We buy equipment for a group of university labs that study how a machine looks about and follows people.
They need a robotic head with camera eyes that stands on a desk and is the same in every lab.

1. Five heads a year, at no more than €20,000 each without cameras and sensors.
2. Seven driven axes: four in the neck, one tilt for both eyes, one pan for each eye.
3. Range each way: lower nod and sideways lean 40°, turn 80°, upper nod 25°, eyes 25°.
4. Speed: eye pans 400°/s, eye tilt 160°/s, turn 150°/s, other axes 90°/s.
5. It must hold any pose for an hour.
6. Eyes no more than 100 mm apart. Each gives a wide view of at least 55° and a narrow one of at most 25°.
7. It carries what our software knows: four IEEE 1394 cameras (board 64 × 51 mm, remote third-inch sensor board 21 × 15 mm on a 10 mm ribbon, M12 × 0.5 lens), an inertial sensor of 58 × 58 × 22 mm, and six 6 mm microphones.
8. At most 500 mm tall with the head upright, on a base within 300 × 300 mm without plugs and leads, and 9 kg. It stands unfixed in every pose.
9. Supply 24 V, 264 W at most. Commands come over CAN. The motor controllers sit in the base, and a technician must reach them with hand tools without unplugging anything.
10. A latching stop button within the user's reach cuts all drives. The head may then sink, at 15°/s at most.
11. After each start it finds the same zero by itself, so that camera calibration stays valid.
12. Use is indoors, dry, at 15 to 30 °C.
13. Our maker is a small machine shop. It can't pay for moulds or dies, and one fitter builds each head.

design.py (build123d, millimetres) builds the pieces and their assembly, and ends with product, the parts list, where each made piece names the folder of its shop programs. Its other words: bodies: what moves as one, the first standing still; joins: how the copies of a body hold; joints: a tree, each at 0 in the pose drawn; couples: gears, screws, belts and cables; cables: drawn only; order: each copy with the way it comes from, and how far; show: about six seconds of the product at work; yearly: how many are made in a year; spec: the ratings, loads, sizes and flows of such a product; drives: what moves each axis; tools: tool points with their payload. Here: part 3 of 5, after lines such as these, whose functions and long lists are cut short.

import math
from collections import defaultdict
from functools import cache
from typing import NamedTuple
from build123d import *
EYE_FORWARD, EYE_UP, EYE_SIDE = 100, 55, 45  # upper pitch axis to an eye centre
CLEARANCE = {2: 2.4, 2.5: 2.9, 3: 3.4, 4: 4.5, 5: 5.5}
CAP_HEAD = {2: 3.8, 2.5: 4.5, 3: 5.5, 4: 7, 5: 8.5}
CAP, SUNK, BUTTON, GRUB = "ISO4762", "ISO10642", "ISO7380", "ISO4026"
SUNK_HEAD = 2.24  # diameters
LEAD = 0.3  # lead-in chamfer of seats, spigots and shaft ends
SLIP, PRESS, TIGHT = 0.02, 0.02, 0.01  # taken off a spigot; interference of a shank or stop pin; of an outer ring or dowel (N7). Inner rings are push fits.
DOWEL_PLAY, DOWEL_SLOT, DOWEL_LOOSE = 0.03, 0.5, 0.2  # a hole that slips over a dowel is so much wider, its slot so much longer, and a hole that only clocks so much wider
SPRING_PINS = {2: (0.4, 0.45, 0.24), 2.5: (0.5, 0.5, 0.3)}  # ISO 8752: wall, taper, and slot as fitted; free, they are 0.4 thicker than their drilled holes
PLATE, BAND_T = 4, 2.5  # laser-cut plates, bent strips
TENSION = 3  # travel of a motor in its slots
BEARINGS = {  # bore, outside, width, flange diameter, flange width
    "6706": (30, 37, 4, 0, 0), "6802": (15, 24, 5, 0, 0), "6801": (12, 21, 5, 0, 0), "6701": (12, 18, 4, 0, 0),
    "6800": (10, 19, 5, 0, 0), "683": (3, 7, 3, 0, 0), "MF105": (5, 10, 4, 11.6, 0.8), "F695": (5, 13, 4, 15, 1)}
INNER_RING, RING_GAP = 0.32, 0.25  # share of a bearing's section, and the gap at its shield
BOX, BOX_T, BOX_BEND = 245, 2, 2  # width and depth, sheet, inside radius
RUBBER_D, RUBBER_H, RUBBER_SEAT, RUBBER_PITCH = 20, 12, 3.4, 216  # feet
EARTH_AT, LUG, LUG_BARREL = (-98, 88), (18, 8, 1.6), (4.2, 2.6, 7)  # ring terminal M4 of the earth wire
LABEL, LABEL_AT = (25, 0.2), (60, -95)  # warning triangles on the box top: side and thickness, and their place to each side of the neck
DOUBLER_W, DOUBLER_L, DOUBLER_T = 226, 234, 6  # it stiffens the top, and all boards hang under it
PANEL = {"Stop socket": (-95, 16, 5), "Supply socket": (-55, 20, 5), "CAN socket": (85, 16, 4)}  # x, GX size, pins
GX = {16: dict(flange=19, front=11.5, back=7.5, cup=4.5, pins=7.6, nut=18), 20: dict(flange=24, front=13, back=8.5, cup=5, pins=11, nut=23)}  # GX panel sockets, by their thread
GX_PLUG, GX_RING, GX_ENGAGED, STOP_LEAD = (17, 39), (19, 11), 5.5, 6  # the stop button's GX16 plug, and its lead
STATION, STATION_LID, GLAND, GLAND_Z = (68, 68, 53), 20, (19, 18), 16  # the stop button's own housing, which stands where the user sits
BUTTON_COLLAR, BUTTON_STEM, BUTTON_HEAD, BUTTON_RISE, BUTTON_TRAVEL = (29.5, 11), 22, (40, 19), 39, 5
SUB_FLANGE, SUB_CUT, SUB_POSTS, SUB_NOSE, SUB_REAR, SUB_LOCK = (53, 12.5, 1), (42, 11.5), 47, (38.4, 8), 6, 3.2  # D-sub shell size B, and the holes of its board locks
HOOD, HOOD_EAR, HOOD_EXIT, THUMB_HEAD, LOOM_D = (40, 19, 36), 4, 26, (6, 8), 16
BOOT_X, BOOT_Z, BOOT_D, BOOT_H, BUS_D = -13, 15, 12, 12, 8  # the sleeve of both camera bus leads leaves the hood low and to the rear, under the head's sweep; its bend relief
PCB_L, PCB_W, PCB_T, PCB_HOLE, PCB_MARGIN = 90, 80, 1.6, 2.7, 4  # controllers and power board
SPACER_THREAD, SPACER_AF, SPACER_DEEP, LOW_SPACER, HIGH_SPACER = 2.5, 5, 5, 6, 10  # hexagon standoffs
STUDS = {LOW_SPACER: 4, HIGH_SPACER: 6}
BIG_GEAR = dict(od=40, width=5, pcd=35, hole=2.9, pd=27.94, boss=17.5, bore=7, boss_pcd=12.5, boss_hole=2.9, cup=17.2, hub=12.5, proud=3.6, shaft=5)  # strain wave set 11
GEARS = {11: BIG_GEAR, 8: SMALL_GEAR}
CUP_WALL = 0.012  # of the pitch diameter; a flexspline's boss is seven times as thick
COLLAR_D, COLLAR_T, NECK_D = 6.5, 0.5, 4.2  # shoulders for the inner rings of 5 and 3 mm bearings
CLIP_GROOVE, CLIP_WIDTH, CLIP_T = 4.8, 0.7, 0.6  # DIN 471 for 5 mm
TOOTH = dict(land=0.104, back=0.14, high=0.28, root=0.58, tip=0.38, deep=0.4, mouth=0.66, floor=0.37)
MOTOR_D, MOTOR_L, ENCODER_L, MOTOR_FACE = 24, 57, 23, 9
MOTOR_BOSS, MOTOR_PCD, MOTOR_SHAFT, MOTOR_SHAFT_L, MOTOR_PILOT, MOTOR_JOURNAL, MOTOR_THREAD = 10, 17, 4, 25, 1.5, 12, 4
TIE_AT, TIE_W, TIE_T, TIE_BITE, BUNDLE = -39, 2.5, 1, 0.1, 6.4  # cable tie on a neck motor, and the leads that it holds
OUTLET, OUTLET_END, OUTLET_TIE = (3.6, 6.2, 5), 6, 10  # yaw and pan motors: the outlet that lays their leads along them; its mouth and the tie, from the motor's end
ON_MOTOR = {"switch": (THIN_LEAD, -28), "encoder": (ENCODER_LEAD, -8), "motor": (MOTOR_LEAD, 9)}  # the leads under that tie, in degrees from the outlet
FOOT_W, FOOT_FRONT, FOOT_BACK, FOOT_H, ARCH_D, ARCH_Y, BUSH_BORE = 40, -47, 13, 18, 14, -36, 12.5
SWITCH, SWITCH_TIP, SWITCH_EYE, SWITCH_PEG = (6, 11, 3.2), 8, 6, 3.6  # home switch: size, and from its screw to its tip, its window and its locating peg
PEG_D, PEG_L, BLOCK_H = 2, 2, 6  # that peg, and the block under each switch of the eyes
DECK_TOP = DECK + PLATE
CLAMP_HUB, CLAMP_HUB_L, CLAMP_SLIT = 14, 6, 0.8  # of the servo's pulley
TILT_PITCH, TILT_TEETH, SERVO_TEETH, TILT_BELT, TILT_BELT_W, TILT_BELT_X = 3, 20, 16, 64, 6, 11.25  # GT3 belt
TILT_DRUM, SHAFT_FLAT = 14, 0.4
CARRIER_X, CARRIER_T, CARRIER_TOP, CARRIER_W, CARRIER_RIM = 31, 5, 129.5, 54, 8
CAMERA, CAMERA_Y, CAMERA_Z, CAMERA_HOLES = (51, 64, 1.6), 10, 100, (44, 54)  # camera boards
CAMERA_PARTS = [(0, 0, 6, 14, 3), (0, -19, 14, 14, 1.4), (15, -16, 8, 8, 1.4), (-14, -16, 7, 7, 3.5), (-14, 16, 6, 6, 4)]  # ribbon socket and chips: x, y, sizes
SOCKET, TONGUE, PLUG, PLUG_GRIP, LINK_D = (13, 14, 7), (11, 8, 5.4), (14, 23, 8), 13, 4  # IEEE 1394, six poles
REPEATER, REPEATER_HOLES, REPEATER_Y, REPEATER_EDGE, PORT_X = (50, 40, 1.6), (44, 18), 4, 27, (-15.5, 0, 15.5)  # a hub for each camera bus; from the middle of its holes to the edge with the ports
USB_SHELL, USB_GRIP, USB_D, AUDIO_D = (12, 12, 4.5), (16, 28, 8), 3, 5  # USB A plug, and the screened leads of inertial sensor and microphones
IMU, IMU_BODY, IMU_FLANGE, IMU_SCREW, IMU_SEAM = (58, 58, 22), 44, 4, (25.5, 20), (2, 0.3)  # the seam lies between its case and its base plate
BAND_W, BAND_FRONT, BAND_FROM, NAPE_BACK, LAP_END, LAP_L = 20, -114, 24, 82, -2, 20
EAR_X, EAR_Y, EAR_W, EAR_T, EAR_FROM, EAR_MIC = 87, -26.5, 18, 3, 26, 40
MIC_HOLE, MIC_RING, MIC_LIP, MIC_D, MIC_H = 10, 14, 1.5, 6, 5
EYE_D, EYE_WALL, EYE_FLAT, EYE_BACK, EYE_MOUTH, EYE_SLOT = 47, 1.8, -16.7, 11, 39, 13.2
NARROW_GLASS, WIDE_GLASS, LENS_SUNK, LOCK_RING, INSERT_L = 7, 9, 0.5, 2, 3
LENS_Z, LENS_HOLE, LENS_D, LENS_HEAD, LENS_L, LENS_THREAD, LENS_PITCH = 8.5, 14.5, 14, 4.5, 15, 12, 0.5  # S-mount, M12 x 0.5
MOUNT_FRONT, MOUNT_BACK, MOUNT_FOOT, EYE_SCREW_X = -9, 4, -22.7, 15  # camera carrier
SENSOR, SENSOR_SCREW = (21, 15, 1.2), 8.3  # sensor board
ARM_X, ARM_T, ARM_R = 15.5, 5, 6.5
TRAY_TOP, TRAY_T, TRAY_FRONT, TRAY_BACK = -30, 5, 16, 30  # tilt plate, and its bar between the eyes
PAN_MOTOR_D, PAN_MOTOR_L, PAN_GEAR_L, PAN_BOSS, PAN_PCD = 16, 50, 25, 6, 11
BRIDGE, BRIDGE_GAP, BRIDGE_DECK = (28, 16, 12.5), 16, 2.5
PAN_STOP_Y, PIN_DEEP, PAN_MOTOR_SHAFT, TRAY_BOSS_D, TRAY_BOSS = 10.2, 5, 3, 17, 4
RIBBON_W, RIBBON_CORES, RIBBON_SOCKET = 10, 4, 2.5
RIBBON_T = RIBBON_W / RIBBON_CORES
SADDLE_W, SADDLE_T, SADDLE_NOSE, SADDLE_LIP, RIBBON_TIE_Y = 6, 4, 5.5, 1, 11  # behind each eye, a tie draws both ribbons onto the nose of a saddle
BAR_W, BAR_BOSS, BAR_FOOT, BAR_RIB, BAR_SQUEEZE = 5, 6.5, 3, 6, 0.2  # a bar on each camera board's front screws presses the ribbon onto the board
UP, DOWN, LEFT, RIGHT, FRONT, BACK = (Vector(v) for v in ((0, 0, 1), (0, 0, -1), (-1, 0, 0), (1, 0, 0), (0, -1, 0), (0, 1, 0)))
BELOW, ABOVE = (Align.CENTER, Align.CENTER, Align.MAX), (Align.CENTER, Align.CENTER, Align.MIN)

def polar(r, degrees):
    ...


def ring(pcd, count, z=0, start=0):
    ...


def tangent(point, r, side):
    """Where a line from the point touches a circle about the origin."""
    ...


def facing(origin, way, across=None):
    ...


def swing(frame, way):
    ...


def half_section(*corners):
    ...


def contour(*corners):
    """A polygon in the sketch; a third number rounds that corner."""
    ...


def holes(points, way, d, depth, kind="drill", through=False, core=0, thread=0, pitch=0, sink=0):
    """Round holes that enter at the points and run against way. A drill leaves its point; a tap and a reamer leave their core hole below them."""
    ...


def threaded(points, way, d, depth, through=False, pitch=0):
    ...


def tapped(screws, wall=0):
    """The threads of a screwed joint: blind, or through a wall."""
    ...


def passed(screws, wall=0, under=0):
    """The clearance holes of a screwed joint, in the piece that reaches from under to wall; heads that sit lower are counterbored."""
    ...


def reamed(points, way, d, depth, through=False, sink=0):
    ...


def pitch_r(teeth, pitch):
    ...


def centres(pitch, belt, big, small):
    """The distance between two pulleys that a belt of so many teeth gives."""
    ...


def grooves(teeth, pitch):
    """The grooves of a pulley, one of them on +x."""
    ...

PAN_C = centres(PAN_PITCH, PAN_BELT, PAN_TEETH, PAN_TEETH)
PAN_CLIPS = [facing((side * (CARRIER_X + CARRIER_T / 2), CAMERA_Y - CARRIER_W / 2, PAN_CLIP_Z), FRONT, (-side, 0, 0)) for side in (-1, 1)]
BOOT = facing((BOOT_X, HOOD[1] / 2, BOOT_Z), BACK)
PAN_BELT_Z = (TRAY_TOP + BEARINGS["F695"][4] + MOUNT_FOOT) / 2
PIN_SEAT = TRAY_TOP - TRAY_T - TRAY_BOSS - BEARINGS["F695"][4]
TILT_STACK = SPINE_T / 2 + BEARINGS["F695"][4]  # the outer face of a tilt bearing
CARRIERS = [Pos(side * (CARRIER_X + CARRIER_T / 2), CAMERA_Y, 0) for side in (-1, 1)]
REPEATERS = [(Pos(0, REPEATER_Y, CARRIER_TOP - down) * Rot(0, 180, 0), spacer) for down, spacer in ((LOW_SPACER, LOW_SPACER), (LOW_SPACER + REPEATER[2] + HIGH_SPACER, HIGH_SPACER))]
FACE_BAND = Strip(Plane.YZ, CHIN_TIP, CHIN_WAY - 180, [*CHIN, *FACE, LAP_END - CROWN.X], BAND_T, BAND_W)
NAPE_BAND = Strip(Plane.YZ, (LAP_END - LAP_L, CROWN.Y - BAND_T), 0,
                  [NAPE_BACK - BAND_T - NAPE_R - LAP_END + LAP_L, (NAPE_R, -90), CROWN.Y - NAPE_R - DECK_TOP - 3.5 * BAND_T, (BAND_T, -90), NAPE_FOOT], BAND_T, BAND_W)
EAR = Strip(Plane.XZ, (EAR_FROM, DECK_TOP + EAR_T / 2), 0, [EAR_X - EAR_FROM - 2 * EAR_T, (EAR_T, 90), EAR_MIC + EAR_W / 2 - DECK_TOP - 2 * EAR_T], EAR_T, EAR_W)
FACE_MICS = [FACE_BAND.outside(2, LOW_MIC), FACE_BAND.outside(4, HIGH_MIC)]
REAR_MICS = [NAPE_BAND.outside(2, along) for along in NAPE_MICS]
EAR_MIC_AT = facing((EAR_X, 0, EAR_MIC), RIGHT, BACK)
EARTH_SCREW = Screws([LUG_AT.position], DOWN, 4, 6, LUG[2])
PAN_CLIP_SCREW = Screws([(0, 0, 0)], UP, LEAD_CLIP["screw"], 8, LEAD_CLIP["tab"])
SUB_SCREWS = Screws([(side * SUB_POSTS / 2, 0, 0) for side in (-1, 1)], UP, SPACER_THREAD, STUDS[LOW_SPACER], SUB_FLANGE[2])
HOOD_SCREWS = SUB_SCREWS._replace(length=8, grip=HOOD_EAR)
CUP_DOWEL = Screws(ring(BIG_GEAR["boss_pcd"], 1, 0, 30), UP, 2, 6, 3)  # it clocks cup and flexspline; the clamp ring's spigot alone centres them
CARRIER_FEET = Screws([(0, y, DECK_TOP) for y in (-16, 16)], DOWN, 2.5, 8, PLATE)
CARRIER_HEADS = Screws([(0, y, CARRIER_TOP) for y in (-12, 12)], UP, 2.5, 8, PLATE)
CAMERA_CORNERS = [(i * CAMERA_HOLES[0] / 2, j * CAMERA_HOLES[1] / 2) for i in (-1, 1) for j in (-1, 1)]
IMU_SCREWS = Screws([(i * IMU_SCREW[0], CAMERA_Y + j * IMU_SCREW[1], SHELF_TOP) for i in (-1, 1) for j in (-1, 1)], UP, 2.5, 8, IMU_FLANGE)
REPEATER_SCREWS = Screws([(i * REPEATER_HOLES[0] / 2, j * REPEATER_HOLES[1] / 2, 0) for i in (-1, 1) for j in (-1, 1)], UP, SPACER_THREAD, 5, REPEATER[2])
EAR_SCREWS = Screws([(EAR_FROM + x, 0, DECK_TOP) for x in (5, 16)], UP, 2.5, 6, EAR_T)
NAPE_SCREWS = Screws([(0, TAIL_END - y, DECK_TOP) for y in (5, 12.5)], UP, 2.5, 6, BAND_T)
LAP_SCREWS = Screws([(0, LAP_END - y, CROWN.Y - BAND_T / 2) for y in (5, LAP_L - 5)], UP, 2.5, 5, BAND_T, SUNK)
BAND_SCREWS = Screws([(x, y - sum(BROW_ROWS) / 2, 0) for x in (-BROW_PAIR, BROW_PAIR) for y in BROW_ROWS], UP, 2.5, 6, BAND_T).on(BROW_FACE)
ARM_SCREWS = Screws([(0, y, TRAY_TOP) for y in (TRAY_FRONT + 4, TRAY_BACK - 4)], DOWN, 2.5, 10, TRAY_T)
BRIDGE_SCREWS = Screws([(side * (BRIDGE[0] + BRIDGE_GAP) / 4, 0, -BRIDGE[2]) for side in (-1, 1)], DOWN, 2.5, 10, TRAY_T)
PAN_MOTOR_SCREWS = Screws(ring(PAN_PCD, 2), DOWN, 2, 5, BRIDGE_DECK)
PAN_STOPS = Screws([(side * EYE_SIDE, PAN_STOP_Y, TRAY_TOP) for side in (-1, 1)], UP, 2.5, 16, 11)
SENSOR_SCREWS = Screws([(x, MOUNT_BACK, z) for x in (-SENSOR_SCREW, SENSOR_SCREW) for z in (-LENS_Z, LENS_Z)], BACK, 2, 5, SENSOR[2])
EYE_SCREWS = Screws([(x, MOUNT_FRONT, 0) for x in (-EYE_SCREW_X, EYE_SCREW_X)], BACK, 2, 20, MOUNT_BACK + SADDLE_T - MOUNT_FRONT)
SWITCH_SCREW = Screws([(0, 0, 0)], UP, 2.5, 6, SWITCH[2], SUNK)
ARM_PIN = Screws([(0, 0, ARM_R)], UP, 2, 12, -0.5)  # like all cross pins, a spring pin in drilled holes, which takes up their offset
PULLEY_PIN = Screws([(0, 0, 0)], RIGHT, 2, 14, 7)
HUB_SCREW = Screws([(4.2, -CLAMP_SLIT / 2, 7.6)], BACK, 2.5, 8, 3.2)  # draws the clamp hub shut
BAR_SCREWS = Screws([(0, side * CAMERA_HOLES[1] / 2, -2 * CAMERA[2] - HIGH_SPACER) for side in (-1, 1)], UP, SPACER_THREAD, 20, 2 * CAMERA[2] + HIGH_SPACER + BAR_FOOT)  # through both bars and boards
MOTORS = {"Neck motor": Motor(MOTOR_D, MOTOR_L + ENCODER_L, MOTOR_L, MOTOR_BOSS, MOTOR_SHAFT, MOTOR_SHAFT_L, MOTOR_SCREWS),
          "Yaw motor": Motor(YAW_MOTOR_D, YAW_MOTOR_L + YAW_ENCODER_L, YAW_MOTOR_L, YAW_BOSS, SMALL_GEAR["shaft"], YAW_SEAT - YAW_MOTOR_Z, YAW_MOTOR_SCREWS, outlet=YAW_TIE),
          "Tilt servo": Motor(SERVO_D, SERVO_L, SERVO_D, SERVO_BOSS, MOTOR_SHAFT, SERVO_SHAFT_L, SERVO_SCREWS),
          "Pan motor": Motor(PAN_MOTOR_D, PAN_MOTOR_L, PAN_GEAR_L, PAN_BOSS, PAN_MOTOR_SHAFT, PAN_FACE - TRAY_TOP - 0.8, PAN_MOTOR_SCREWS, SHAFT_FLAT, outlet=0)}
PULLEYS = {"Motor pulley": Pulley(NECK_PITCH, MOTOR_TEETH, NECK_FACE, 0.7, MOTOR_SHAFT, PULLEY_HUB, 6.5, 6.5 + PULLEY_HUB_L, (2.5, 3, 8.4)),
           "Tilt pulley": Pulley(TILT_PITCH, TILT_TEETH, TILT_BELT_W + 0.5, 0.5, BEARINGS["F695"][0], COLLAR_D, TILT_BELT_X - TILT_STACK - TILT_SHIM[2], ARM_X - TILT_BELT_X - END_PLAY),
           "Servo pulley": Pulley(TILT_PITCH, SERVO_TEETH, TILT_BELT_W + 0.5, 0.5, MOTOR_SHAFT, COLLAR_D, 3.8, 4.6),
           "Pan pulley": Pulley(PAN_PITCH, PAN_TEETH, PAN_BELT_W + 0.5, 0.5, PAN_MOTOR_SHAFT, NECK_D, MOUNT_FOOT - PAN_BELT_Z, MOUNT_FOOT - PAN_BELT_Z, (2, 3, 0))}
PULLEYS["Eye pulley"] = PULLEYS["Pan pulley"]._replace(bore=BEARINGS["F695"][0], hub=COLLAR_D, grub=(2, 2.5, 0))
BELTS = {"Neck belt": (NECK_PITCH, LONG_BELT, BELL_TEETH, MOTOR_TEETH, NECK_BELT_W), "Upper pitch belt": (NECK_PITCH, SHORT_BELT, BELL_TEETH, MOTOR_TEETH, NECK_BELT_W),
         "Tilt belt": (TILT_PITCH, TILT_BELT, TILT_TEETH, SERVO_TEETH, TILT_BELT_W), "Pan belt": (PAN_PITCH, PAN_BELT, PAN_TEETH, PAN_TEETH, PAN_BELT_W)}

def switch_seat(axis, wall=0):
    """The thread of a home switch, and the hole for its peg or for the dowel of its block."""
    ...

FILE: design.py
@cache
def make_board_carrier():
    low = CAMERA_Z - CAMERA_HOLES[1] / 2
    with BuildPart() as carrier:
        with BuildSketch(Plane.YZ.offset(-CARRIER_T / 2)):
            with Locations((0, DECK_TOP)):
                RectangleRounded(CARRIER_W, CARRIER_TOP - DECK_TOP, 1, align=(Align.CENTER, Align.MIN))
            for bottom, top in ((DECK_TOP + 11, low - 4), (low + 4, CARRIER_TOP - 10)):
                with Locations((0, (bottom + top) / 2)):
                    RectangleRounded(CARRIER_W - 2 * CARRIER_RIM, top - bottom, 6, mode=Mode.SUBTRACT)
        extrude(amount=CARRIER_T)
        threaded([(CARRIER_T / 2, y, CAMERA_Z + z) for y, z in CAMERA_CORNERS], RIGHT, 2.5, CARRIER_T, True)
        tapped(CARRIER_FEET)
        tapped(CARRIER_HEADS)
        tapped(PAN_CLIP_SCREW.on(CARRIERS[0].inverse() * PAN_CLIPS[0]), CARRIER_RIM)
    return carrier.part

def ribbon_bar(boss, rib):
    """It lies across a ribbon, on the camera board's two front holes."""
    span = CAMERA_HOLES[1]
    with BuildPart() as bar:
        with BuildSketch():
            Rectangle(BAR_W, span)
            with GridLocations(0, span, 1, 2):
                Circle(BAR_BOSS / 2)
        extrude(amount=boss)
        Box(BAR_W, span - BAR_BOSS, rib, align=ABOVE)
        Box(BAR_W, RIBBON_W + 0.4, RIBBON_T - BAR_SQUEEZE, align=ABOVE, mode=Mode.SUBTRACT)
        fillet(bar.edges().filter_by(Axis.Y).filter_by_position(Axis.Z, RIBBON_T / 2, RIBBON_T), 0.8)
        holes([(x, y, boss) for x, y, _ in BAR_SCREWS.points], UP, CLEARANCE[BAR_SCREWS.d], boss, through=True)
    return bar.part


@cache
def make_ribbon_spacer():
    """On the inner board, where it also carries the outer one."""
    return ribbon_bar(HIGH_SPACER, BAR_RIB)


@cache
def make_ribbon_clamp():
    return ribbon_bar(BAR_FOOT, BAR_RIB)


@cache
def make_sensor_shelf():
    with BuildPart() as shelf:
        with BuildSketch(Plane.XY.offset(CARRIER_TOP)):
            with Locations((0, CAMERA_Y)):
                RectangleRounded(2 * (CARRIER_X + CARRIER_T + 3), IMU[1] + 2, 4)
                RectangleRounded(IMU_BODY - 8, IMU[1] - 18, 6, mode=Mode.SUBTRACT)
        extrude(amount=PLATE)
        for at in CARRIERS:
            passed(CARRIER_HEADS.on(at))
        tapped(IMU_SCREWS, PLATE)
        tapped(REPEATER_SCREWS.on(REPEATERS[0][0] * Pos(0, 0, -LOW_SPACER)), PLATE)
    return shelf.part


def microphone_holes(places, wall=BAND_T):
    for at in places:
        holes([at.position], swing(at, UP), MIC_HOLE, wall, through=True)


@cache
def make_face_band():
    with BuildPart() as band:
        extrude(FACE_BAND.section(), amount=BAND_W / 2, both=True)
        microphone_holes(FACE_MICS)
        passed(BAND_SCREWS)
        passed(LAP_SCREWS)
    return band.part


@cache
def make_nape_band():
    with BuildPart() as band:
        extrude(NAPE_BAND.section(), amount=BAND_W / 2, both=True)
        microphone_holes(REAR_MICS)
        tapped(LAP_SCREWS, BAND_T)
        passed(NAPE_SCREWS)
    return band.part


@cache
def make_ear_bracket():
    with BuildPart() as ear:
        extrude(EAR.section(), amount=EAR_W / 2, both=True)
        fillet(ear.edges().filter_by(Axis.X).group_by(Axis.Z)[-1], EAR_W / 2 - 0.5)
        microphone_holes([EAR_MIC_AT], EAR_T)
        passed(EAR_SCREWS)
    return ear.part


# ================================================================ eyes
@cache
def make_tilt_shaft():
    bore = BEARINGS["F695"][0]
    r, end, shoulder = bore / 2, ARM_X + ARM_T + 0.5, -TILT_STACK
    with BuildPart() as shaft:
        revolve(half_section((0, -end), (r, -end, LEAD), (r, -ARM_X), (TILT_DRUM / 2, -ARM_X, 0.5), (TILT_DRUM / 2, shoulder - 0.7, 0.5), (COLLAR_D / 2, shoulder - 0.7),
                             (COLLAR_D / 2, shoulder), (r, shoulder), (r, end, LEAD), (0, end)), Axis.Z)
        holes([(0, r, z) for z in (-ARM_X - ARM_T / 2, TILT_BELT_X, ARM_X + ARM_T / 2)], BACK, ARM_PIN.d, bore, through=True)  # the cross pins of both arms and the pulley
    return shaft.part


@cache
def make_tilt_arm():
    knee, heel = (TRAY_FRONT, TRAY_TOP + 8), (TRAY_BACK, TRAY_TOP + 8)
    with BuildPart() as arm:
        with BuildSketch(Plane.YZ.offset(-ARM_T / 2)):
            Circle(ARM_R)
            contour((*knee, 4), (TRAY_FRONT, TRAY_TOP), (TRAY_BACK, TRAY_TOP), (*heel, 4), tangent(heel, ARM_R, 1), tangent(knee, ARM_R, -1))
        extrude(amount=ARM_T)
        reamed([(ARM_T / 2, 0, 0)], RIGHT, BEARINGS["F695"][0], ARM_T, True)
        holes(ARM_PIN.points, UP, ARM_PIN.d, 2.5 * ARM_R, through=True)
        tapped(ARM_SCREWS)
    return arm.part


@cache
def make_tilt_plate():
    wing, tail = BRIDGE[0] / 2 + 2, PAN_C + BRIDGE[1] / 2
    half = [(ARM_X + ARM_T + 4, TRAY_FRONT, 3), (EYE_SIDE - wing, -6, 4), (EYE_SIDE + 8, -12, 8), (EYE_SIDE + wing, PAN_C - 10, 6), (EYE_SIDE + wing, tail, 3), (EYE_SIDE - wing, tail, 3), (ARM_X + ARM_T + 4, TRAY_BACK, 3)]
    with BuildPart() as plate:
        with BuildSketch(Plane.XY.offset(TRAY_TOP)):
            contour(*half, *[(-x, y, r) for x, y, r in half[::-1]])
            with Locations(*[(side * EYE_SIDE + p[0], PAN_C) for side in (-1, 1) for p in BRIDGE_SCREWS.points]):
                SlotCenterToCenter(TENSION, CLEARANCE[BRIDGE_SCREWS.d], rotation=90, mode=Mode.SUBTRACT)
        extrude(amount=-TRAY_T)
        with Locations(*[(side * EYE_SIDE, 0, TRAY_TOP - TRAY_T) for side in (-1, 1)]):  # bosses, which set the pan bearings apart
            Cylinder(TRAY_BOSS_D / 2, TRAY_BOSS, align=BELOW)
        holes([(side * EYE_SIDE, 0, TRAY_TOP) for side in (-1, 1)], UP, BEARINGS["F695"][1] - TIGHT, TRAY_T + TRAY_BOSS, "seat", True)
        reamed(PAN_STOPS.points, UP, PAN_STOPS.d - PRESS, TRAY_T, True)
        for side, eye in ((-1, "left"), (1, "right")):
            passed(ARM_SCREWS.on(Pos(side * (ARM_X + ARM_T / 2), 0, 0)))
            switch_seat(eye, TRAY_T)
    return plate.part


@cache
def make_pan_bridge():
    with BuildPart() as bridge:
        with BuildSketch():
            RectangleRounded(*BRIDGE[:2], 1)
        extrude(amount=-BRIDGE[2])
        with Locations((0, 0, -BRIDGE_DECK)):
            Box(BRIDGE_GAP, BRIDGE[1], BRIDGE[2], align=BELOW, mode=Mode.SUBTRACT)
        reamed([(0, 0, -BRIDGE_DECK)], DOWN, PAN_BOSS, BRIDGE_DECK, True)
        passed(PAN_MOTOR_SCREWS)
        tapped(BRIDGE_SCREWS)
    return bridge.part


PIN_FLAT = (PAN_BELT_Z - 2, MOUNT_FOOT + PIN_DEEP)
CARRIER_GRUB = facing((0, SHAFT_FLAT - BEARINGS["F695"][0] / 2, MOUNT_FOOT + PIN_DEEP / 2), FRONT)


@cache
def make_pan_pin():
    r, head = BEARINGS["F695"][0] / 2, PIN_SEAT - 1.5
    with BuildPart() as pin:
        revolve(half_section((0, head), (COLLAR_D / 2, head, LEAD), (COLLAR_D / 2, PIN_SEAT), (r, PIN_SEAT), (r, PIN_FLAT[1], LEAD), (0, PIN_FLAT[1])), Axis.Z)
        with Locations((0, SHAFT_FLAT - r, PIN_FLAT[0])):  # for the set screws of pulley and camera carrier
            Box(2 * r, r, PIN_FLAT[1] - PIN_FLAT[0], align=(Align.CENTER, Align.MAX, Align.MIN), mode=Mode.SUBTRACT)
    return pin.part


@cache
def make_camera_carrier():
    half = [(4.5, MOUNT_FOOT, 0.5), (4.5, -17.3, 3.2), (11.5, -14, 3), (EYE_SCREW_X + 4.5, 0, 4), (11.5, 14, 3), (5, 17.5, 3)]
    with BuildPart() as carrier:
        with BuildSketch(Plane.XZ.offset(-MOUNT_BACK)):
            contour(*half, *[(-x, z, r) for x, z, r in half[::-1]])
        extrude(amount=MOUNT_BACK - MOUNT_FRONT)
        threaded([(0, MOUNT_BACK, z) for z in (-LENS_Z, LENS_Z)], BACK, LENS_THREAD, MOUNT_BACK - MOUNT_FRONT, True, LENS_PITCH)
        tapped(SENSOR_SCREWS)
        passed(EYE_SCREWS._replace(grip=MOUNT_BACK - MOUNT_FRONT))
        reamed([(0, 0, MOUNT_FOOT)], DOWN, BEARINGS["F695"][0], PIN_DEEP + 0.3)
        threaded([(0, MOUNT_FRONT, CARRIER_GRUB.position.Z)], FRONT, 2.5, -MOUNT_FRONT - 1.8, True)
    return carrier.part


@cache
def make_ribbon_saddle():
    """It bridges the sensor boards. Its nose stands between the two ribbons, and a lip on each side keeps their tie on."""
    root, high = MOUNT_BACK + SADDLE_T, 2 * LENS_Z - RIBBON_T
    with BuildPart() as saddle:
        with BuildSketch(Plane.XZ.offset(-MOUNT_BACK)):
            SlotCenterToCenter(2 * EYE_SCREW_X, SADDLE_W)
        extrude(amount=-SADDLE_T)
        with Locations((0, MOUNT_BACK, 0)):
            Box(SENSOR[0] + 1, SENSOR[2] + 0.4, SADDLE_W, align=(Align.CENTER, Align.MIN, Align.CENTER), mode=Mode.SUBTRACT)
        with Locations((0, root, 0)):
            Box(RIBBON_W, SADDLE_NOSE, high, align=(Align.CENTER, Align.MIN, Align.CENTER))
        fillet(saddle.edges().filter_by(Axis.X).group_by(Axis.Y)[-1], SADDLE_LIP)
        with Locations((0, root + SADDLE_NOSE, 0)):
            Box(RIBBON_W + 2 * TIE_T, SADDLE_LIP, high - 4 * SADDLE_LIP, align=(Align.CENTER, Align.MAX, Align.CENTER))
        passed(EYE_SCREWS, under=MOUNT_BACK - MOUNT_FRONT)
    return saddle.part


@cache
def make_eyeball():
    r = EYE_D / 2
    with BuildPart() as eye:
        with BuildSketch() as shell:
            Circle(r)
            with Locations((0, EYE_FLAT)):
                Rectangle(r, EYE_BACK - EYE_FLAT, align=Align.MIN, mode=Mode.INTERSECT)
            with BuildSketch(mode=Mode.SUBTRACT):
                Circle(r - EYE_WALL)
                Rectangle(EYE_MOUTH, r, align=(Align.CENTER, Align.MIN))
                with Locations((0, EYE_FLAT + EYE_WALL)):
                    Rectangle(EYE_D, EYE_D, align=(Align.CENTER, Align.MIN), mode=Mode.INTERSECT)
            fillet(shell.vertices().group_by(Axis.Y)[0].sort_by(Axis.X)[-1], 2)
        revolve(axis=Axis.Y)
        with BuildSketch(Plane.XZ.offset(-MOUNT_FRONT)):  # bosses for two heat-set inserts
            with Locations(*[(p[0], 0) for p in EYE_SCREWS.points]):
                Circle(3.3)
        extrude(amount=MOUNT_FRONT - EYE_FLAT - EYE_WALL + 0.3, taper=15)
        holes(EYE_SCREWS.points, BACK, 3, 4.2, "recess")
        holes([(0, EYE_FLAT, z) for z in (-LENS_Z, LENS_Z)], FRONT, LENS_HOLE, 5, through=True)
        with Locations((0, MOUNT_FRONT - 0.5, -r + 8)):  # the slot for the carrier's foot; its edges meet the stop pin
            Box(EYE_SLOT, r, r, align=(Align.CENTER, Align.MIN, Align.MAX), mode=Mode.SUBTRACT)
    return eye.part


# ================================================================ bought parts
def turned(*corners):
    with BuildPart() as part:
        revolve(half_section(*corners), Axis.Z)
    return part.part


def tube(bore, outside, low, high):
    return turned((bore / 2, low), (outside / 2, low), (outside / 2, high), (bore / 2, high))


def bored(at, d, depth):
    with Locations(*at):
        Cylinder(d / 2, depth, align=BELOW, mode=Mode.SUBTRACT)


@cache
def make_screw(kind, d, length):
    r, tip = d / 2, 0.1 * d
    head = {CAP: [(r, 0), (CAP_HEAD[d] / 2, 0), (CAP_HEAD[d] / 2, d, tip), (0, d)], GRUB: [(r, 0), (0, 0)],
            BUTTON: [(r, 0), (0.95 * d, 0), (0.95 * d, 0.1 * d), (0.75 * d, 0.35 * d), (0.4 * d, 0.55 * d), (0, 0.55 * d)],
            SUNK: [(r, r - SUNK_HEAD * r), (SUNK_HEAD * r, 0), (0, 0)]}[kind]
    with BuildPart() as screw:
        add(turned((0, -length), (r, -length, tip), *head))
        with BuildSketch(Plane.XY.offset(head[-1][1])):
            RegularPolygon({CAP: 0.4, GRUB: 0.25}.get(kind, 0.32) * d, 6, major_radius=False)
        extrude(amount=-0.4 * d, mode=Mode.SUBTRACT)
    return screw.part


@cache
def make_dowel(d, length):
    return turned((0, 0), (d / 2, 0, 0.1 * d), (d / 2, length, 0.1 * d), (0, length))


@cache
def make_spring_pin(d, length):
    """Its slot faces +y."""
    (wall, taper, slot), r = SPRING_PINS[d], (d + PRESS) / 2
    with BuildPart() as pin:
        add(turned((r - wall, 0), (r - wall / 2, 0), (r, taper), (r, length - taper), (r - wall / 2, length), (r - wall, length)))
        Box(slot, d, length, align=(Align.CENTER, Align.MIN, Align.MIN), mode=Mode.SUBTRACT)
    return pin.part


@cache
def make_inner_ring(kind):
    bore, outside, width, *_ = BEARINGS[kind]
    r = (bore + INNER_RING * (outside - bore)) / 2
    return turned((bore / 2, 0, 0.2), (r, 0), (r, width), (bore / 2, width, 0.2))


@cache
def make_outer_ring(kind):
    bore, outside, width, flange, flange_w = BEARINGS[kind]
    r = (bore + INNER_RING * (outside - bore)) / 2 + RING_GAP
    rim = [(flange / 2, 0), (flange / 2, flange_w), (outside / 2, flange_w)] if flange else [(outside / 2, 0, 0.2)]
    return turned((r, 0), *rim, (outside / 2, width, 0.2), (r, width))


@cache
def make_circular_spline(size):
    gear = GEARS[size]
    with BuildPart() as spline:
        add(turned((0.501 * gear["pd"], 0), (gear["od"] / 2, 0, LEAD), (gear["od"] / 2, gear["width"], LEAD), (0.501 * gear["pd"], gear["width"])))
        bored(ring(gear["pcd"], 6, gear["width"]), gear["hole"], gear["width"])
    return spline.part


@cache
def make_flexspline(size):
    gear = GEARS[size]
    r, t, low, boss, bore = 0.4965 * gear["pd"], CUP_WALL * gear["pd"], -gear["cup"], gear["boss"] / 2, gear["bore"] / 2
    with BuildPart() as cup:
        add(turned((bore, low, 0.2), (boss, low), (boss, low + t / 2), (r - 4 * t, low + t / 2), (r - t / 2, low + 4 * t), (r - t / 2, -t), (r, 0), (r, gear["width"]), (r - 1.5 * t, gear["width"]),
                   (r - 1.5 * t, low + 4.5 * t), (r - 4.5 * t, low + 1.5 * t), (boss, low + 1.5 * t), (boss, low + 7 * t), (bore, low + 7 * t, 0.2)))
        bored(ring(gear["boss_pcd"], 6, low + 7 * t), gear["boss_hole"], 7 * t)
        if gear is BIG_GEAR:
            bored(CUP_DOWEL.at(low + 7 * t), CUP_DOWEL.d + DOWEL_LOOSE, 7 * t)
    return cup.part


def cam_grubs(size):
    gear = GEARS[size]
    return [facing((*polar(gear["shaft"] / 2, a), gear["width"] + gear["proud"] / 2), (*polar(1, a), 0)) for a in (0, -90)]


@cache
def make_wave_generator(size):
    gear = GEARS[size]
    face, top, race, gap = gear["width"] - 0.3, gear["width"] + gear["proud"], 0.41 * gear["pd"], 0.028 * gear["pd"]
    with BuildPart() as cam:
        add(turned((gear["shaft"] / 2, 0, 0.2), (0.475 * gear["pd"], 0), (0.475 * gear["pd"], face), (race + gap, face), (race + gap, face - 1), (race - gap, face - 1), (race - gap, face),
                   (gear["hub"] / 2, face), (gear["hub"] / 2, top), (gear["shaft"] / 2, top)))
        bored([at * Pos(0, 0, gear["hub"] / 2) for at in cam_grubs(size)], 2, gear["hub"] / 2 + 0.6)
    return cam.part


@cache
def make_circlip():
    r = CLIP_GROOVE / 2
    with BuildPart() as clip:
        with BuildSketch():
            with Locations((0, 0.2)):
                Circle(r + 0.9)
            Rectangle(4.2, r + 2.5, align=(Align.CENTER, Align.MAX))
            Circle(r + 2.5, mode=Mode.INTERSECT)
            Circle(r, mode=Mode.SUBTRACT)
            Rectangle(0.8, 3 * r, align=(Align.CENTER, Align.MAX), mode=Mode.SUBTRACT)
            with Locations((-1.25, -3.7), (1.25, -3.7)):
                Circle(0.5, mode=Mode.SUBTRACT)
        extrude(amount=CLIP_T)
    return clip.part


@cache
def make_motor_case(name):
    motor = MOTORS[name]
    r, end = motor.d / 2, -motor.length
    with BuildPart() as case:
        add(turned((0, end), (r, end, 0.8), (r, -motor.joint, 0.3), (r - 0.4, -motor.joint), (r - 0.4, 0.6 - motor.joint), (r, 0.6 - motor.joint, 0.3), (r, 0, LEAD),
                   (motor.boss / 2, 0), (motor.boss / 2, MOTOR_PILOT, LEAD), (motor.shaft / 2 + 0.03, MOTOR_PILOT), (motor.shaft / 2 + 0.03, -MOTOR_JOURNAL), (0, -MOTOR_JOURNAL)))
        bored([p[:2] for p in motor.screws.points], motor.screws.d, MOTOR_THREAD)
        if motor.outlet is not None:
            with Locations(Rot(0, 0, motor.outlet) * Pos(r + OUTLET[0], 0, end + OUTLET_END)):
                Box(r, *OUTLET[1:], align=(Align.MAX, Align.CENTER, Align.MAX))
    return case.part


@cache
def make_motor_shaft(name):
    motor = MOTORS[name]
    r = motor.shaft / 2
    with BuildPart() as shaft:
        add(turned((0, 0.05 - MOTOR_JOURNAL), (r, 0.05 - MOTOR_JOURNAL), (r, motor.reach, LEAD), (0, motor.reach)))
        if motor.flat:
            with Locations((r - motor.flat, 0, MOTOR_PILOT + 1)):
                Box(r, 2 * r, motor.reach, align=(Align.MIN, Align.CENTER, Align.MIN), mode=Mode.SUBTRACT)
    return shaft.part


@cache
def make_pulley(name):
    pulley = PULLEYS[name]
    r, half, bore, hub = pitch_r(pulley.teeth, pulley.pitch) - TOOTH["land"] * pulley.pitch, pulley.face / 2, pulley.bore / 2, pulley.hub / 2
    rim, side = r + 0.5 * pulley.pitch, half + pulley.flange
    with BuildPart() as wheel:
        add(turned((bore, -pulley.below), (hub, -pulley.below), (hub, -side), (rim, -side), (rim, -half), (r, -half), (r, half), (rim, half), (rim, side), (hub, side), (hub, pulley.above), (bore, pulley.above)))
        extrude(Pos(0, 0, -half) * grooves(pulley.teeth, pulley.pitch), amount=pulley.face, dir=UP, mode=Mode.SUBTRACT)
        if pulley.grub:
            bored([pulley.grub_at * Pos(0, 0, r)], pulley.grub[0], r + 0.6)
        elif name == "Tilt pulley":
            bored([facing(RIGHT * r, RIGHT)], PULLEY_PIN.d, 2 * r)
        else:  # a slit hub
            add(tube(pulley.bore, CLAMP_HUB, pulley.above, pulley.above + CLAMP_HUB_L))
            with Locations((0, 0, side)):
                Box(CLAMP_HUB, CLAMP_SLIT, 2 * CLAMP_HUB_L, align=(Align.MIN, Align.CENTER, Align.MIN), mode=Mode.SUBTRACT)
            seat = facing(HUB_SCREW.at(HUB_SCREW.grip)[0], BACK)
            bored([seat * Pos(0, 0, CLAMP_HUB)], CAP_HEAD[HUB_SCREW.d] + 0.3, CLAMP_HUB)
            bored([seat], CLEARANCE[HUB_SCREW.d], HUB_SCREW.grip)
            bored([seat], HUB_SCREW.d, CLAMP_HUB)
    return wheel.part


@cache
def make_belt(name):
    """Round a pulley at the origin and one on +x; a tooth lies at each far end."""
    pitch, teeth, big, small, width = BELTS[name]
    r1, r2, c = pitch_r(big, pitch), pitch_r(small, pitch), centres(pitch, teeth, big, small)
    lean = math.asin((r1 - r2) / c)
    wrap, run = r1 * (math.pi / 2 + lean), c * math.cos(lean)

    def upper(s, out):
        turn = math.pi - min(s, wrap) / r1 - max(s - wrap - run, 0) / r2
        share = min(max(s - wrap, 0), run) / run
        r = r1 + share * (r2 - r1) + out
        return share * c + r * math.cos(turn), r * math.sin(turn)

    land, crest, back = -TOOTH["land"] * pitch, -(TOOTH["land"] + TOOTH["high"]) * pitch, TOOTH["back"] * pitch
    flank = [(TOOTH["tip"] / 2, crest), (TOOTH["root"] / 2, land), (1 - TOOTH["root"] / 2, land), (1 - TOOTH["tip"] / 2, crest)]
    inside = [upper((k + u) * pitch, out) for k in range(teeth // 2) for u, out in flank]
    (x1, y1), (x2, y2) = upper(wrap, back), upper(wrap + run, back)
    with BuildPart() as belt:
        with BuildSketch():
            with BuildLine():
                Line((x1, y1), (x2, y2))
                ThreePointArc((x2, y2), (c + r2 + back, 0), (x2, -y2))
                Line((x2, -y2), (x1, -y1))
                ThreePointArc((x1, -y1), (-r1 - back, 0), (x1, y1))
            make_face()
            Polygon(*[(x, -y) for x, y in inside], *inside[::-1], align=None, mode=Mode.SUBTRACT)
        extrude(amount=width / 2, both=True)
    return belt.part


@cache
def make_standoff(length, thread=SPACER_THREAD, af=SPACER_AF, stud=0, deep=SPACER_DEEP):
    with BuildPart() as standoff:
        with BuildSketch():
            RegularPolygon(af / 2, 6, major_radius=False)
        extrude(amount=length)
        Cylinder(thread / 2, stud or STUDS[length], align=BELOW)
        bored([(0, 0, length)], thread, deep)
    return standoff.part


@cache
def make_p_clip(bore, t, wide, reach, tab, screw):
    """Its screw stands on the origin; the lead runs along y."""
    with BuildPart() as clip:
        with BuildSketch(Plane.XZ):
            with Locations((-wide / 2, 0)):
                Rectangle(reach + wide / 2, tab, align=Align.MIN)
            with Locations((reach, bore / 2 + t)):
                Circle(bore / 2 + t)
                Circle(bore / 2, mode=Mode.SUBTRACT)
        extrude(amount=wide / 2, both=True)
        fillet(clip.edges().filter_by(Axis.Z).group_by(Axis.X)[0], wide / 2 - 0.5)
        bored([(0, 0, tab)], CLEARANCE[screw], tab)
    return clip.part


@cache
def make_rubber_foot():
    return turned((2.15, 0), (RUBBER_D / 2, 0), (8.5, -RUBBER_H, 1), (4.5, -RUBBER_H), (4.5, -RUBBER_SEAT), (5.3, -RUBBER_SEAT), (5.3, 1 - RUBBER_SEAT), (2.15, 1 - RUBBER_SEAT))


@cache
def make_foot_washer():
    return tube(4.3, 10.6, -RUBBER_SEAT, 1 - RUBBER_SEAT)


@cache
def make_grommet(bore, hole, outside, inside, wall, lip):
    rim = 0.3 * lip
    return turned((bore / 2, lip), (outside / 2, lip, rim), (outside / 2, 0), (hole / 2, 0), (hole / 2, -wall), (inside / 2, -wall), (inside / 2, -wall - lip, rim), (bore / 2, -wall - lip))


@cache
def make_snap_bush():
    r, under = ARCH_D / 2, -BOX_T - DOUBLER_T
    with BuildPart() as bush:
        add(turned((BUSH_BORE / 2, under - 1.5), (r + 1.5, under - 1.5, 0.5), (r + 1.5, under), (r, under), (r, 0), (r + 0.35, 0), (r - 0.3, 2), (BUSH_BORE / 2, 2)))
        with Locations((0, 0, under)), PolarLocations(r, 6):  # slits between its fingers
            Box(3, 1.5, 2 - under, align=ABOVE, mode=Mode.SUBTRACT)
    return bush.part


@cache
def make_panel_socket(size, pins):
    """The wall's inner face lies on z = 0."""
    gx, r = GX[size], size / 2
    with BuildPart() as socket:
        add(turned((0, -gx["back"]), (r, -gx["back"]), (r, -2.5), (gx["flange"] / 2, -2.5), (gx["flange"] / 2, 0), (r, 0), (r, gx["front"], 0.4), (r - 1.4, gx["front"]), (r - 1.4, 1), (0, 1)))
        with Locations(*ring(gx["pins"], pins, -gx["back"] - gx["cup"])):
            Cylinder(1, gx["cup"] + gx["back"] + gx["front"] - 2, align=ABOVE)
    return socket.part


@cache
def make_panel_nut(size):
    with BuildPart() as nut:
        with BuildSketch(Plane.XY.offset(BOX_T)):
            RegularPolygon(GX[size]["nut"] / 2, 6, major_radius=False)
            Circle(size / 2, mode=Mode.SUBTRACT)
        extrude(amount=2)
    return nut.part


@cache
def make_stop_plug():
    """Its ring is screwed onto the socket, whose mouth lies on z = 0."""
    r, body, end, neck = PANEL["Stop socket"][1] / 2, GX_PLUG[0] / 2, GX_PLUG[1] - GX_ENGAGED, GX_RING[1] - GX_ENGAGED
    return turned((0, 0), (r, 0), (r, -GX_ENGAGED), (GX_RING[0] / 2, -GX_ENGAGED, 0.5), (GX_RING[0] / 2, neck, 0.5), (body, neck), (body, end - 14), (body - 3, end - 8), (body - 3, end, 0.5),
                  (STOP_LEAD / 2, end), (STOP_LEAD / 2, end - 6), (0, end - 6))


STOP_GLAND = facing((-STATION[0] / 2 - GLAND[1], 0, GLAND_Z), LEFT, FRONT)


@cache
def make_stop_body():
    with BuildPart() as body:
        with BuildSketch():
            RectangleRounded(*STATION[:2], 6)
        extrude(amount=STATION[2])
        fillet(body.edges().group_by(Axis.Z)[-1], 3)
        with BuildSketch(Plane.XY.offset(STATION[2] - STATION_LID)):  # the seam of its lid
            Rectangle(*STATION[:2])
            RectangleRounded(STATION[0] - 1, STATION[1] - 1, 5.5, mode=Mode.SUBTRACT)
        extrude(amount=0.5, mode=Mode.SUBTRACT)
        with Locations((0, 0, STATION[2])):
            Cylinder(BUTTON_COLLAR[0] / 2, BUTTON_COLLAR[1], align=ABOVE)
        bored([(0, 0, STATION[2] + BUTTON_COLLAR[1])], BUTTON_STEM + 0.2, BUTTON_COLLAR[1])
        with Locations(STOP_GLAND):
            Cylinder(GLAND[0] / 2, GLAND[1], align=BELOW)
        bored([STOP_GLAND], STOP_LEAD, 6)
    return body.part


@cache
def make_stop_head():
    (d, high), top = BUTTON_HEAD, STATION[2] + BUTTON_RISE
    with BuildPart() as head:
        add(turned((0, STATION[2] + BUTTON_TRAVEL), (BUTTON_STEM / 2, STATION[2] + BUTTON_TRAVEL), (BUTTON_STEM / 2, top - high), (d / 2, top - high, 1), (d / 2, top), (0, top)))
        fillet(head.edges().group_by(Axis.Z)[-1], high / 2)
    return head.part


@cache
def make_sub_socket(on_board=False):
    """For a board, it stands on two threaded bushes, which take the jack posts."""
    with BuildPart() as socket:
        with BuildSketch():
            RectangleRounded(*SUB_FLANGE[:2], 1)
        extrude(amount=SUB_FLANGE[2])
        with BuildSketch():
            RectangleRounded(SUB_CUT[0] - 1, SUB_CUT[1] - 1, 2)
            if on_board:
                SlotCenterToCenter(SUB_POSTS, SPACER_AF + 1)
        extrude(amount=-SUB_REAR)
        with BuildSketch(Plane.XY.offset(SUB_FLANGE[2])):
            RectangleRounded(*SUB_NOSE, 2)
        extrude(amount=LOW_SPACER)
        bored(SUB_SCREWS.at(SUB_FLANGE[2]), *((SUB_SCREWS.d, SUB_REAR) if on_board else (CLEARANCE[SUB_SCREWS.d], SUB_FLANGE[2])))
    return socket.part


@cache
def make_thumb_screw():
    (d, high), r = THUMB_HEAD, HOOD_SCREWS.d / 2
    return turned((0, -HOOD_SCREWS.length), (r, -HOOD_SCREWS.length, 0.25), (r, 0), (d / 2, 0, 0.3), (d / 2, high, 0.5), (0, high))


@cache
def make_usb_plug():
    with BuildPart() as plug:
        Box(*USB_SHELL, align=(Align.CENTER, Align.MAX, Align.CENTER))
        with BuildSketch(Plane.XZ):
            RectangleRounded(USB_GRIP[0], USB_GRIP[2], 2.5)
        extrude(amount=-USB_GRIP[1])
    return plug.part


@cache
def make_sub_plug(lead, second=0):
    """It stands on the jack posts; its lead leaves toward +x, a second one to the rear."""
    with BuildPart() as hood:
        with BuildSketch():
            RectangleRounded(SUB_FLANGE[0], HOOD[1], 3)
        extrude(amount=HOOD_EAR)
        with BuildSketch(Plane.XZ):
            contour((-HOOD[0] / 2, 0), (HOOD[0] / 2, 0), (HOOD[0] / 2, HOOD[2], 2), (-HOOD[0] / 2, HOOD[2], 2))
        extrude(amount=HOOD[1] / 2, both=True)
        with BuildSketch():
            RectangleRounded(SUB_NOSE[0] + 1.2, SUB_NOSE[1] + 1.2, 2.6)
            RectangleRounded(*SUB_NOSE, 2, mode=Mode.SUBTRACT)
        extrude(amount=0.5 - LOW_SPACER)
        bored([facing((HOOD[0] / 2, 0, HOOD_EXIT), RIGHT)], lead, 5)
        if second:
            bored([BOOT], second + 1, 5)
        bored(HOOD_SCREWS.at(HOOD_EAR), CLEARANCE[HOOD_SCREWS.d], HOOD_EAR)
    return hood.part


@cache
def make_boot():
    return turned((BUS_D / 2, 0), (BOOT_D / 2, 0), (BOOT_D / 2, BOOT_H / 2), (BUS_D / 2 + 1, BOOT_H), (BUS_D / 2, BOOT_H))


@cache
def make_camera_board():
    """Its parts face +z; the bus socket opens toward +y."""
    with BuildPart() as board:
        with BuildSketch():
            RectangleRounded(*CAMERA[:2], 2)
        extrude(amount=CAMERA[2])
        bored([(x, y, CAMERA[2]) for x, y in CAMERA_CORNERS], PCB_HOLE, CAMERA[2])
        for x, y, w, l, h in CAMERA_PARTS:
            with Locations((x, y, CAMERA[2])):
                Box(w, l, h, align=ABOVE)
    return board.part


@cache
def make_camera_socket():
    with BuildPart() as socket:
        Box(SOCKET[0], SOCKET[1], SOCKET[2], align=(Align.CENTER, Align.MAX, Align.CENTER))
        Box(*TONGUE, align=(Align.CENTER, Align.MAX, Align.CENTER), mode=Mode.SUBTRACT)
    return socket.part


@cache
def make_bus_plug():
    with BuildPart() as plug:
        Box(TONGUE[0] + 2 * PRESS, TONGUE[1], TONGUE[2] + 2 * PRESS, align=(Align.CENTER, Align.MAX, Align.CENTER))
        with BuildSketch(Plane.XZ):
            RectangleRounded(PLUG[0], PLUG[2], 2.5)
        extrude(amount=-PLUG_GRIP)
        with BuildSketch(Plane.XZ.offset(-PLUG_GRIP)):
            RectangleRounded(PLUG[0], PLUG[2], 2.5)
        with BuildSketch(Plane.XZ.offset(-PLUG[1])):
            RectangleRounded(LINK_D + 1.5, LINK_D + 1.5, 2.5)
        loft()
    return plug.part

@cache
def make_sensor_board():
    with BuildPart() as board:
        with BuildSketch():
            RectangleRounded(*SENSOR[:2], 2)
        extrude(amount=SENSOR[2])
        Box(7, 7, 1.5, align=BELOW)  # the image sensor, a third of an inch
        with Locations((0, 0, SENSOR[2])):
            Box(RIBBON_W + 1, 4, RIBBON_SOCKET, align=ABOVE)
        bored([(side * SENSOR_SCREW, 0, SENSOR[2]) for side in (-1, 1)], CLEARANCE[SENSOR_SCREWS.d], SENSOR[2])
    return board.part


@cache
def make_lens_barrel(glass):
    return turned((0, -LENS_L), (LENS_THREAD / 2, -LENS_L, LEAD), (LENS_THREAD / 2, -LENS_HEAD), (LENS_D / 2, -LENS_HEAD), (LENS_D / 2, 0, LEAD), (LENS_D / 2 - 1.2, 0), (glass / 2, -1.6), (glass / 2 + 0.5, -1.6), (glass / 2 + 0.5, -3), (0, -3))


@cache
def make_lens_glass(glass):
    with BuildPart() as lens:
        with BuildSketch(Plane.XZ):
            with BuildLine():
                Polyline((0, -0.7), (0, -3), (glass / 2 + 0.5, -3), (glass / 2 + 0.5, -1.6), (glass / 2, -1.6))
                TangentArc((0, -0.7), (glass / 2, -1.6), tangent=(1, 0))
            make_face()
        revolve(axis=Axis.Z)
    return lens.part


@cache
def make_lens_lock_ring():
    return tube(LENS_THREAD, LENS_D, 0, LOCK_RING)


@cache
def make_inertial_sensor():
    with BuildPart() as sensor:
        with BuildSketch():
            RectangleRounded(*IMU[:2], 3)
        extrude(amount=IMU_FLANGE)
        with BuildSketch():
            RectangleRounded(IMU_BODY, IMU[1], 3)
        extrude(amount=IMU[2])
        fillet(sensor.edges().group_by(Axis.Z)[-1], 2)
        with BuildSketch(Plane.XY.offset(IMU_SEAM[0])):
            Rectangle(*IMU[:2])
            RectangleRounded(*[size - 2 * IMU_SEAM[1] for size in IMU[:2]], 3, mode=Mode.SUBTRACT)
        extrude(amount=IMU_SEAM[1], mode=Mode.SUBTRACT)
        bored([(i * IMU_SCREW[0], j * IMU_SCREW[1], IMU_FLANGE) for i in (-1, 1) for j in (-1, 1)], CLEARANCE[IMU_SCREWS.d], IMU_FLANGE)
    return sensor.part


@cache
def make_microphone():
    return turned((0, MIC_LIP - MIC_H), (MIC_D / 2, MIC_LIP - MIC_H, 0.2), (MIC_D / 2, MIC_LIP, 0.3), (0.4, MIC_LIP), (0.4, MIC_LIP - 0.5), (0, MIC_LIP - 0.5))


@cache
def make_home_switch(from_tip=False):
    with BuildPart() as switch:
        with BuildSketch():
            with Locations((0, SWITCH_TIP)):
                RectangleRounded(*SWITCH[:2], 1, align=(Align.CENTER, Align.MAX))
        extrude(amount=SWITCH[2])
        with Locations((0, SWITCH_PEG)):
            Cylinder((PEG_D - 2 * SLIP) / 2, PEG_L, align=BELOW)
        with Locations((0, 0, SWITCH[2])):
            CounterSinkHole(CLEARANCE[SWITCH_SCREW.d] / 2, SUNK_HEAD * SWITCH_SCREW.d / 2, counter_sink_angle=90)
        bored([facing((x, SWITCH_TIP, SWITCH[2] / 2), BACK) if from_tip else Pos(x, SWITCH_EYE, SWITCH[2]) for x in (-1.1, 1.1)], 1.6, 0.5)
    return switch.part


def cable_tie(rounds, head):
    """Drawn tight over circles (x, y, d), which follow one another anticlockwise; its head stands at an angle."""
    corners = []
    for (x1, y1, d1), (x2, y2, d2) in zip(rounds, rounds[1:] + rounds[:1]):
        out = math.degrees(math.atan2(y2 - y1, x2 - x1) - math.acos((d1 - d2) / 2 / math.hypot(x2 - x1, y2 - y1)))
        corners += [tuple(Vector(x, y) + Vector(polar(d / 2, out)))[:2] for x, y, d in ((x1, y1, d1), (x2, y2, d2))]
    with BuildPart() as tie:
        with BuildSketch() as strap:
            contour(*corners)
            for x, y, d in rounds:
                with Locations((x, y)):
                    Circle(d / 2)
            inside = strap.sketch
            offset(amount=TIE_T)
            add(inside, mode=Mode.SUBTRACT)
        extrude(amount=TIE_W / 2, both=True)
        with Locations(Rot(0, 0, head) * Pos(max(Vector(x, y).dot(Vector(polar(1, head))) + d / 2 for x, y, d in rounds) + TIE_T / 2, 0, 0)):
            Box(3.6, 5, 4.7, align=(Align.MIN, Align.CENTER, Align.CENTER))
    return tie.part


@cache
def make_cable_tie():
    """Round a neck motor and the leads on its +x side."""
    return cable_tie([(0, 0, MOTOR_D), ((MOTOR_D + BUNDLE) / 2, 0, BUNDLE)], 55)


@cache
def make_lead_tie(motor):
    """Round a small motor and the three leads that lie side by side on it."""
    return cable_tie([(0, 0, motor), *[(*polar((motor + d) / 2 - TIE_BITE, a), d) for d, a in ON_MOTOR.values()]], 210)


@cache
def make_ribbon_tie():
    return cable_tie([(i * (RIBBON_W - RIBBON_T) / 2, j * (LENS_Z - TIE_BITE), RIBBON_T) for i, j in ((1, 1), (-1, 1), (-1, -1), (1, -1))], 90)


@cache
def make_sleeve(pin, outside, length):
    return tube(pin - 0.1, outside, 0, length)


@cache
def make_flat_ring(bore, outside, t):
    return tube(bore, outside, 0, t)


@cache
def make_ring_terminal():
    (long, wide, t), (outside, bore, barrel) = LUG, LUG_BARREL
    with BuildPart() as lug:
        with BuildSketch():
            Circle(wide / 2)
            Rectangle(long - wide / 2 - barrel + 1, outside - 1, align=(Align.MIN, Align.CENTER))
            Circle(EARTH_SCREW.d / 2 + 0.15, mode=Mode.SUBTRACT)
        extrude(amount=t)
        with Locations(facing((long - wide / 2, 0, outside / 2), RIGHT)):
            Cylinder(outside / 2, barrel, align=BELOW)
            Cylinder(bore / 2, barrel - 1.5, align=BELOW, mode=Mode.SUBTRACT)
    return lug.part


@cache
def make_warning_label():
    side, t = LABEL
    low = side / math.sqrt(12)
    with BuildPart() as label:
        with BuildSketch():
            contour((-side / 2, -low, 1.5), (side / 2, -low, 1.5), (0, 2 * low, 1.5))
        extrude(amount=t)
    return label.part


@cache
def make_bus_hub():
    """Its parts face +z; its three ports open toward +y."""
    with BuildPart() as board:
        with BuildSketch():
            with Locations((0, REPEATER_EDGE)):
                RectangleRounded(*REPEATER[:2], 2, align=(Align.CENTER, Align.MAX))
        extrude(amount=REPEATER[2])
        bored(REPEATER_SCREWS.at(REPEATER[2]), PCB_HOLE, REPEATER[2])
        with Locations((0, 0, REPEATER[2])):
            Box(12, 12, 1.4, align=ABOVE)
    return board.part


@cache
def make_insert():
    return tube(EYE_SCREWS.d, EYE_SCREWS.d + 1, -INSERT_L, 0)


# ================================================================ how it goes together
PLACES, BODIES, JOINS, ORDER, JOINTS, COUPLES, DRIVES, HARDWARE = defaultdict(list), {"base": []}, [], [], [], [], [], {}
SCREW_NAMES = {CAP: "Cap screw", SUNK: "Countersunk screw", BUTTON: "Button screw", GRUB: "Set screw"}
HERE, OVER = Location(), Rot(180, 0, 0)


def numbers(vector):
    return [round(c, 6) + 0 for c in Vector(vector)]
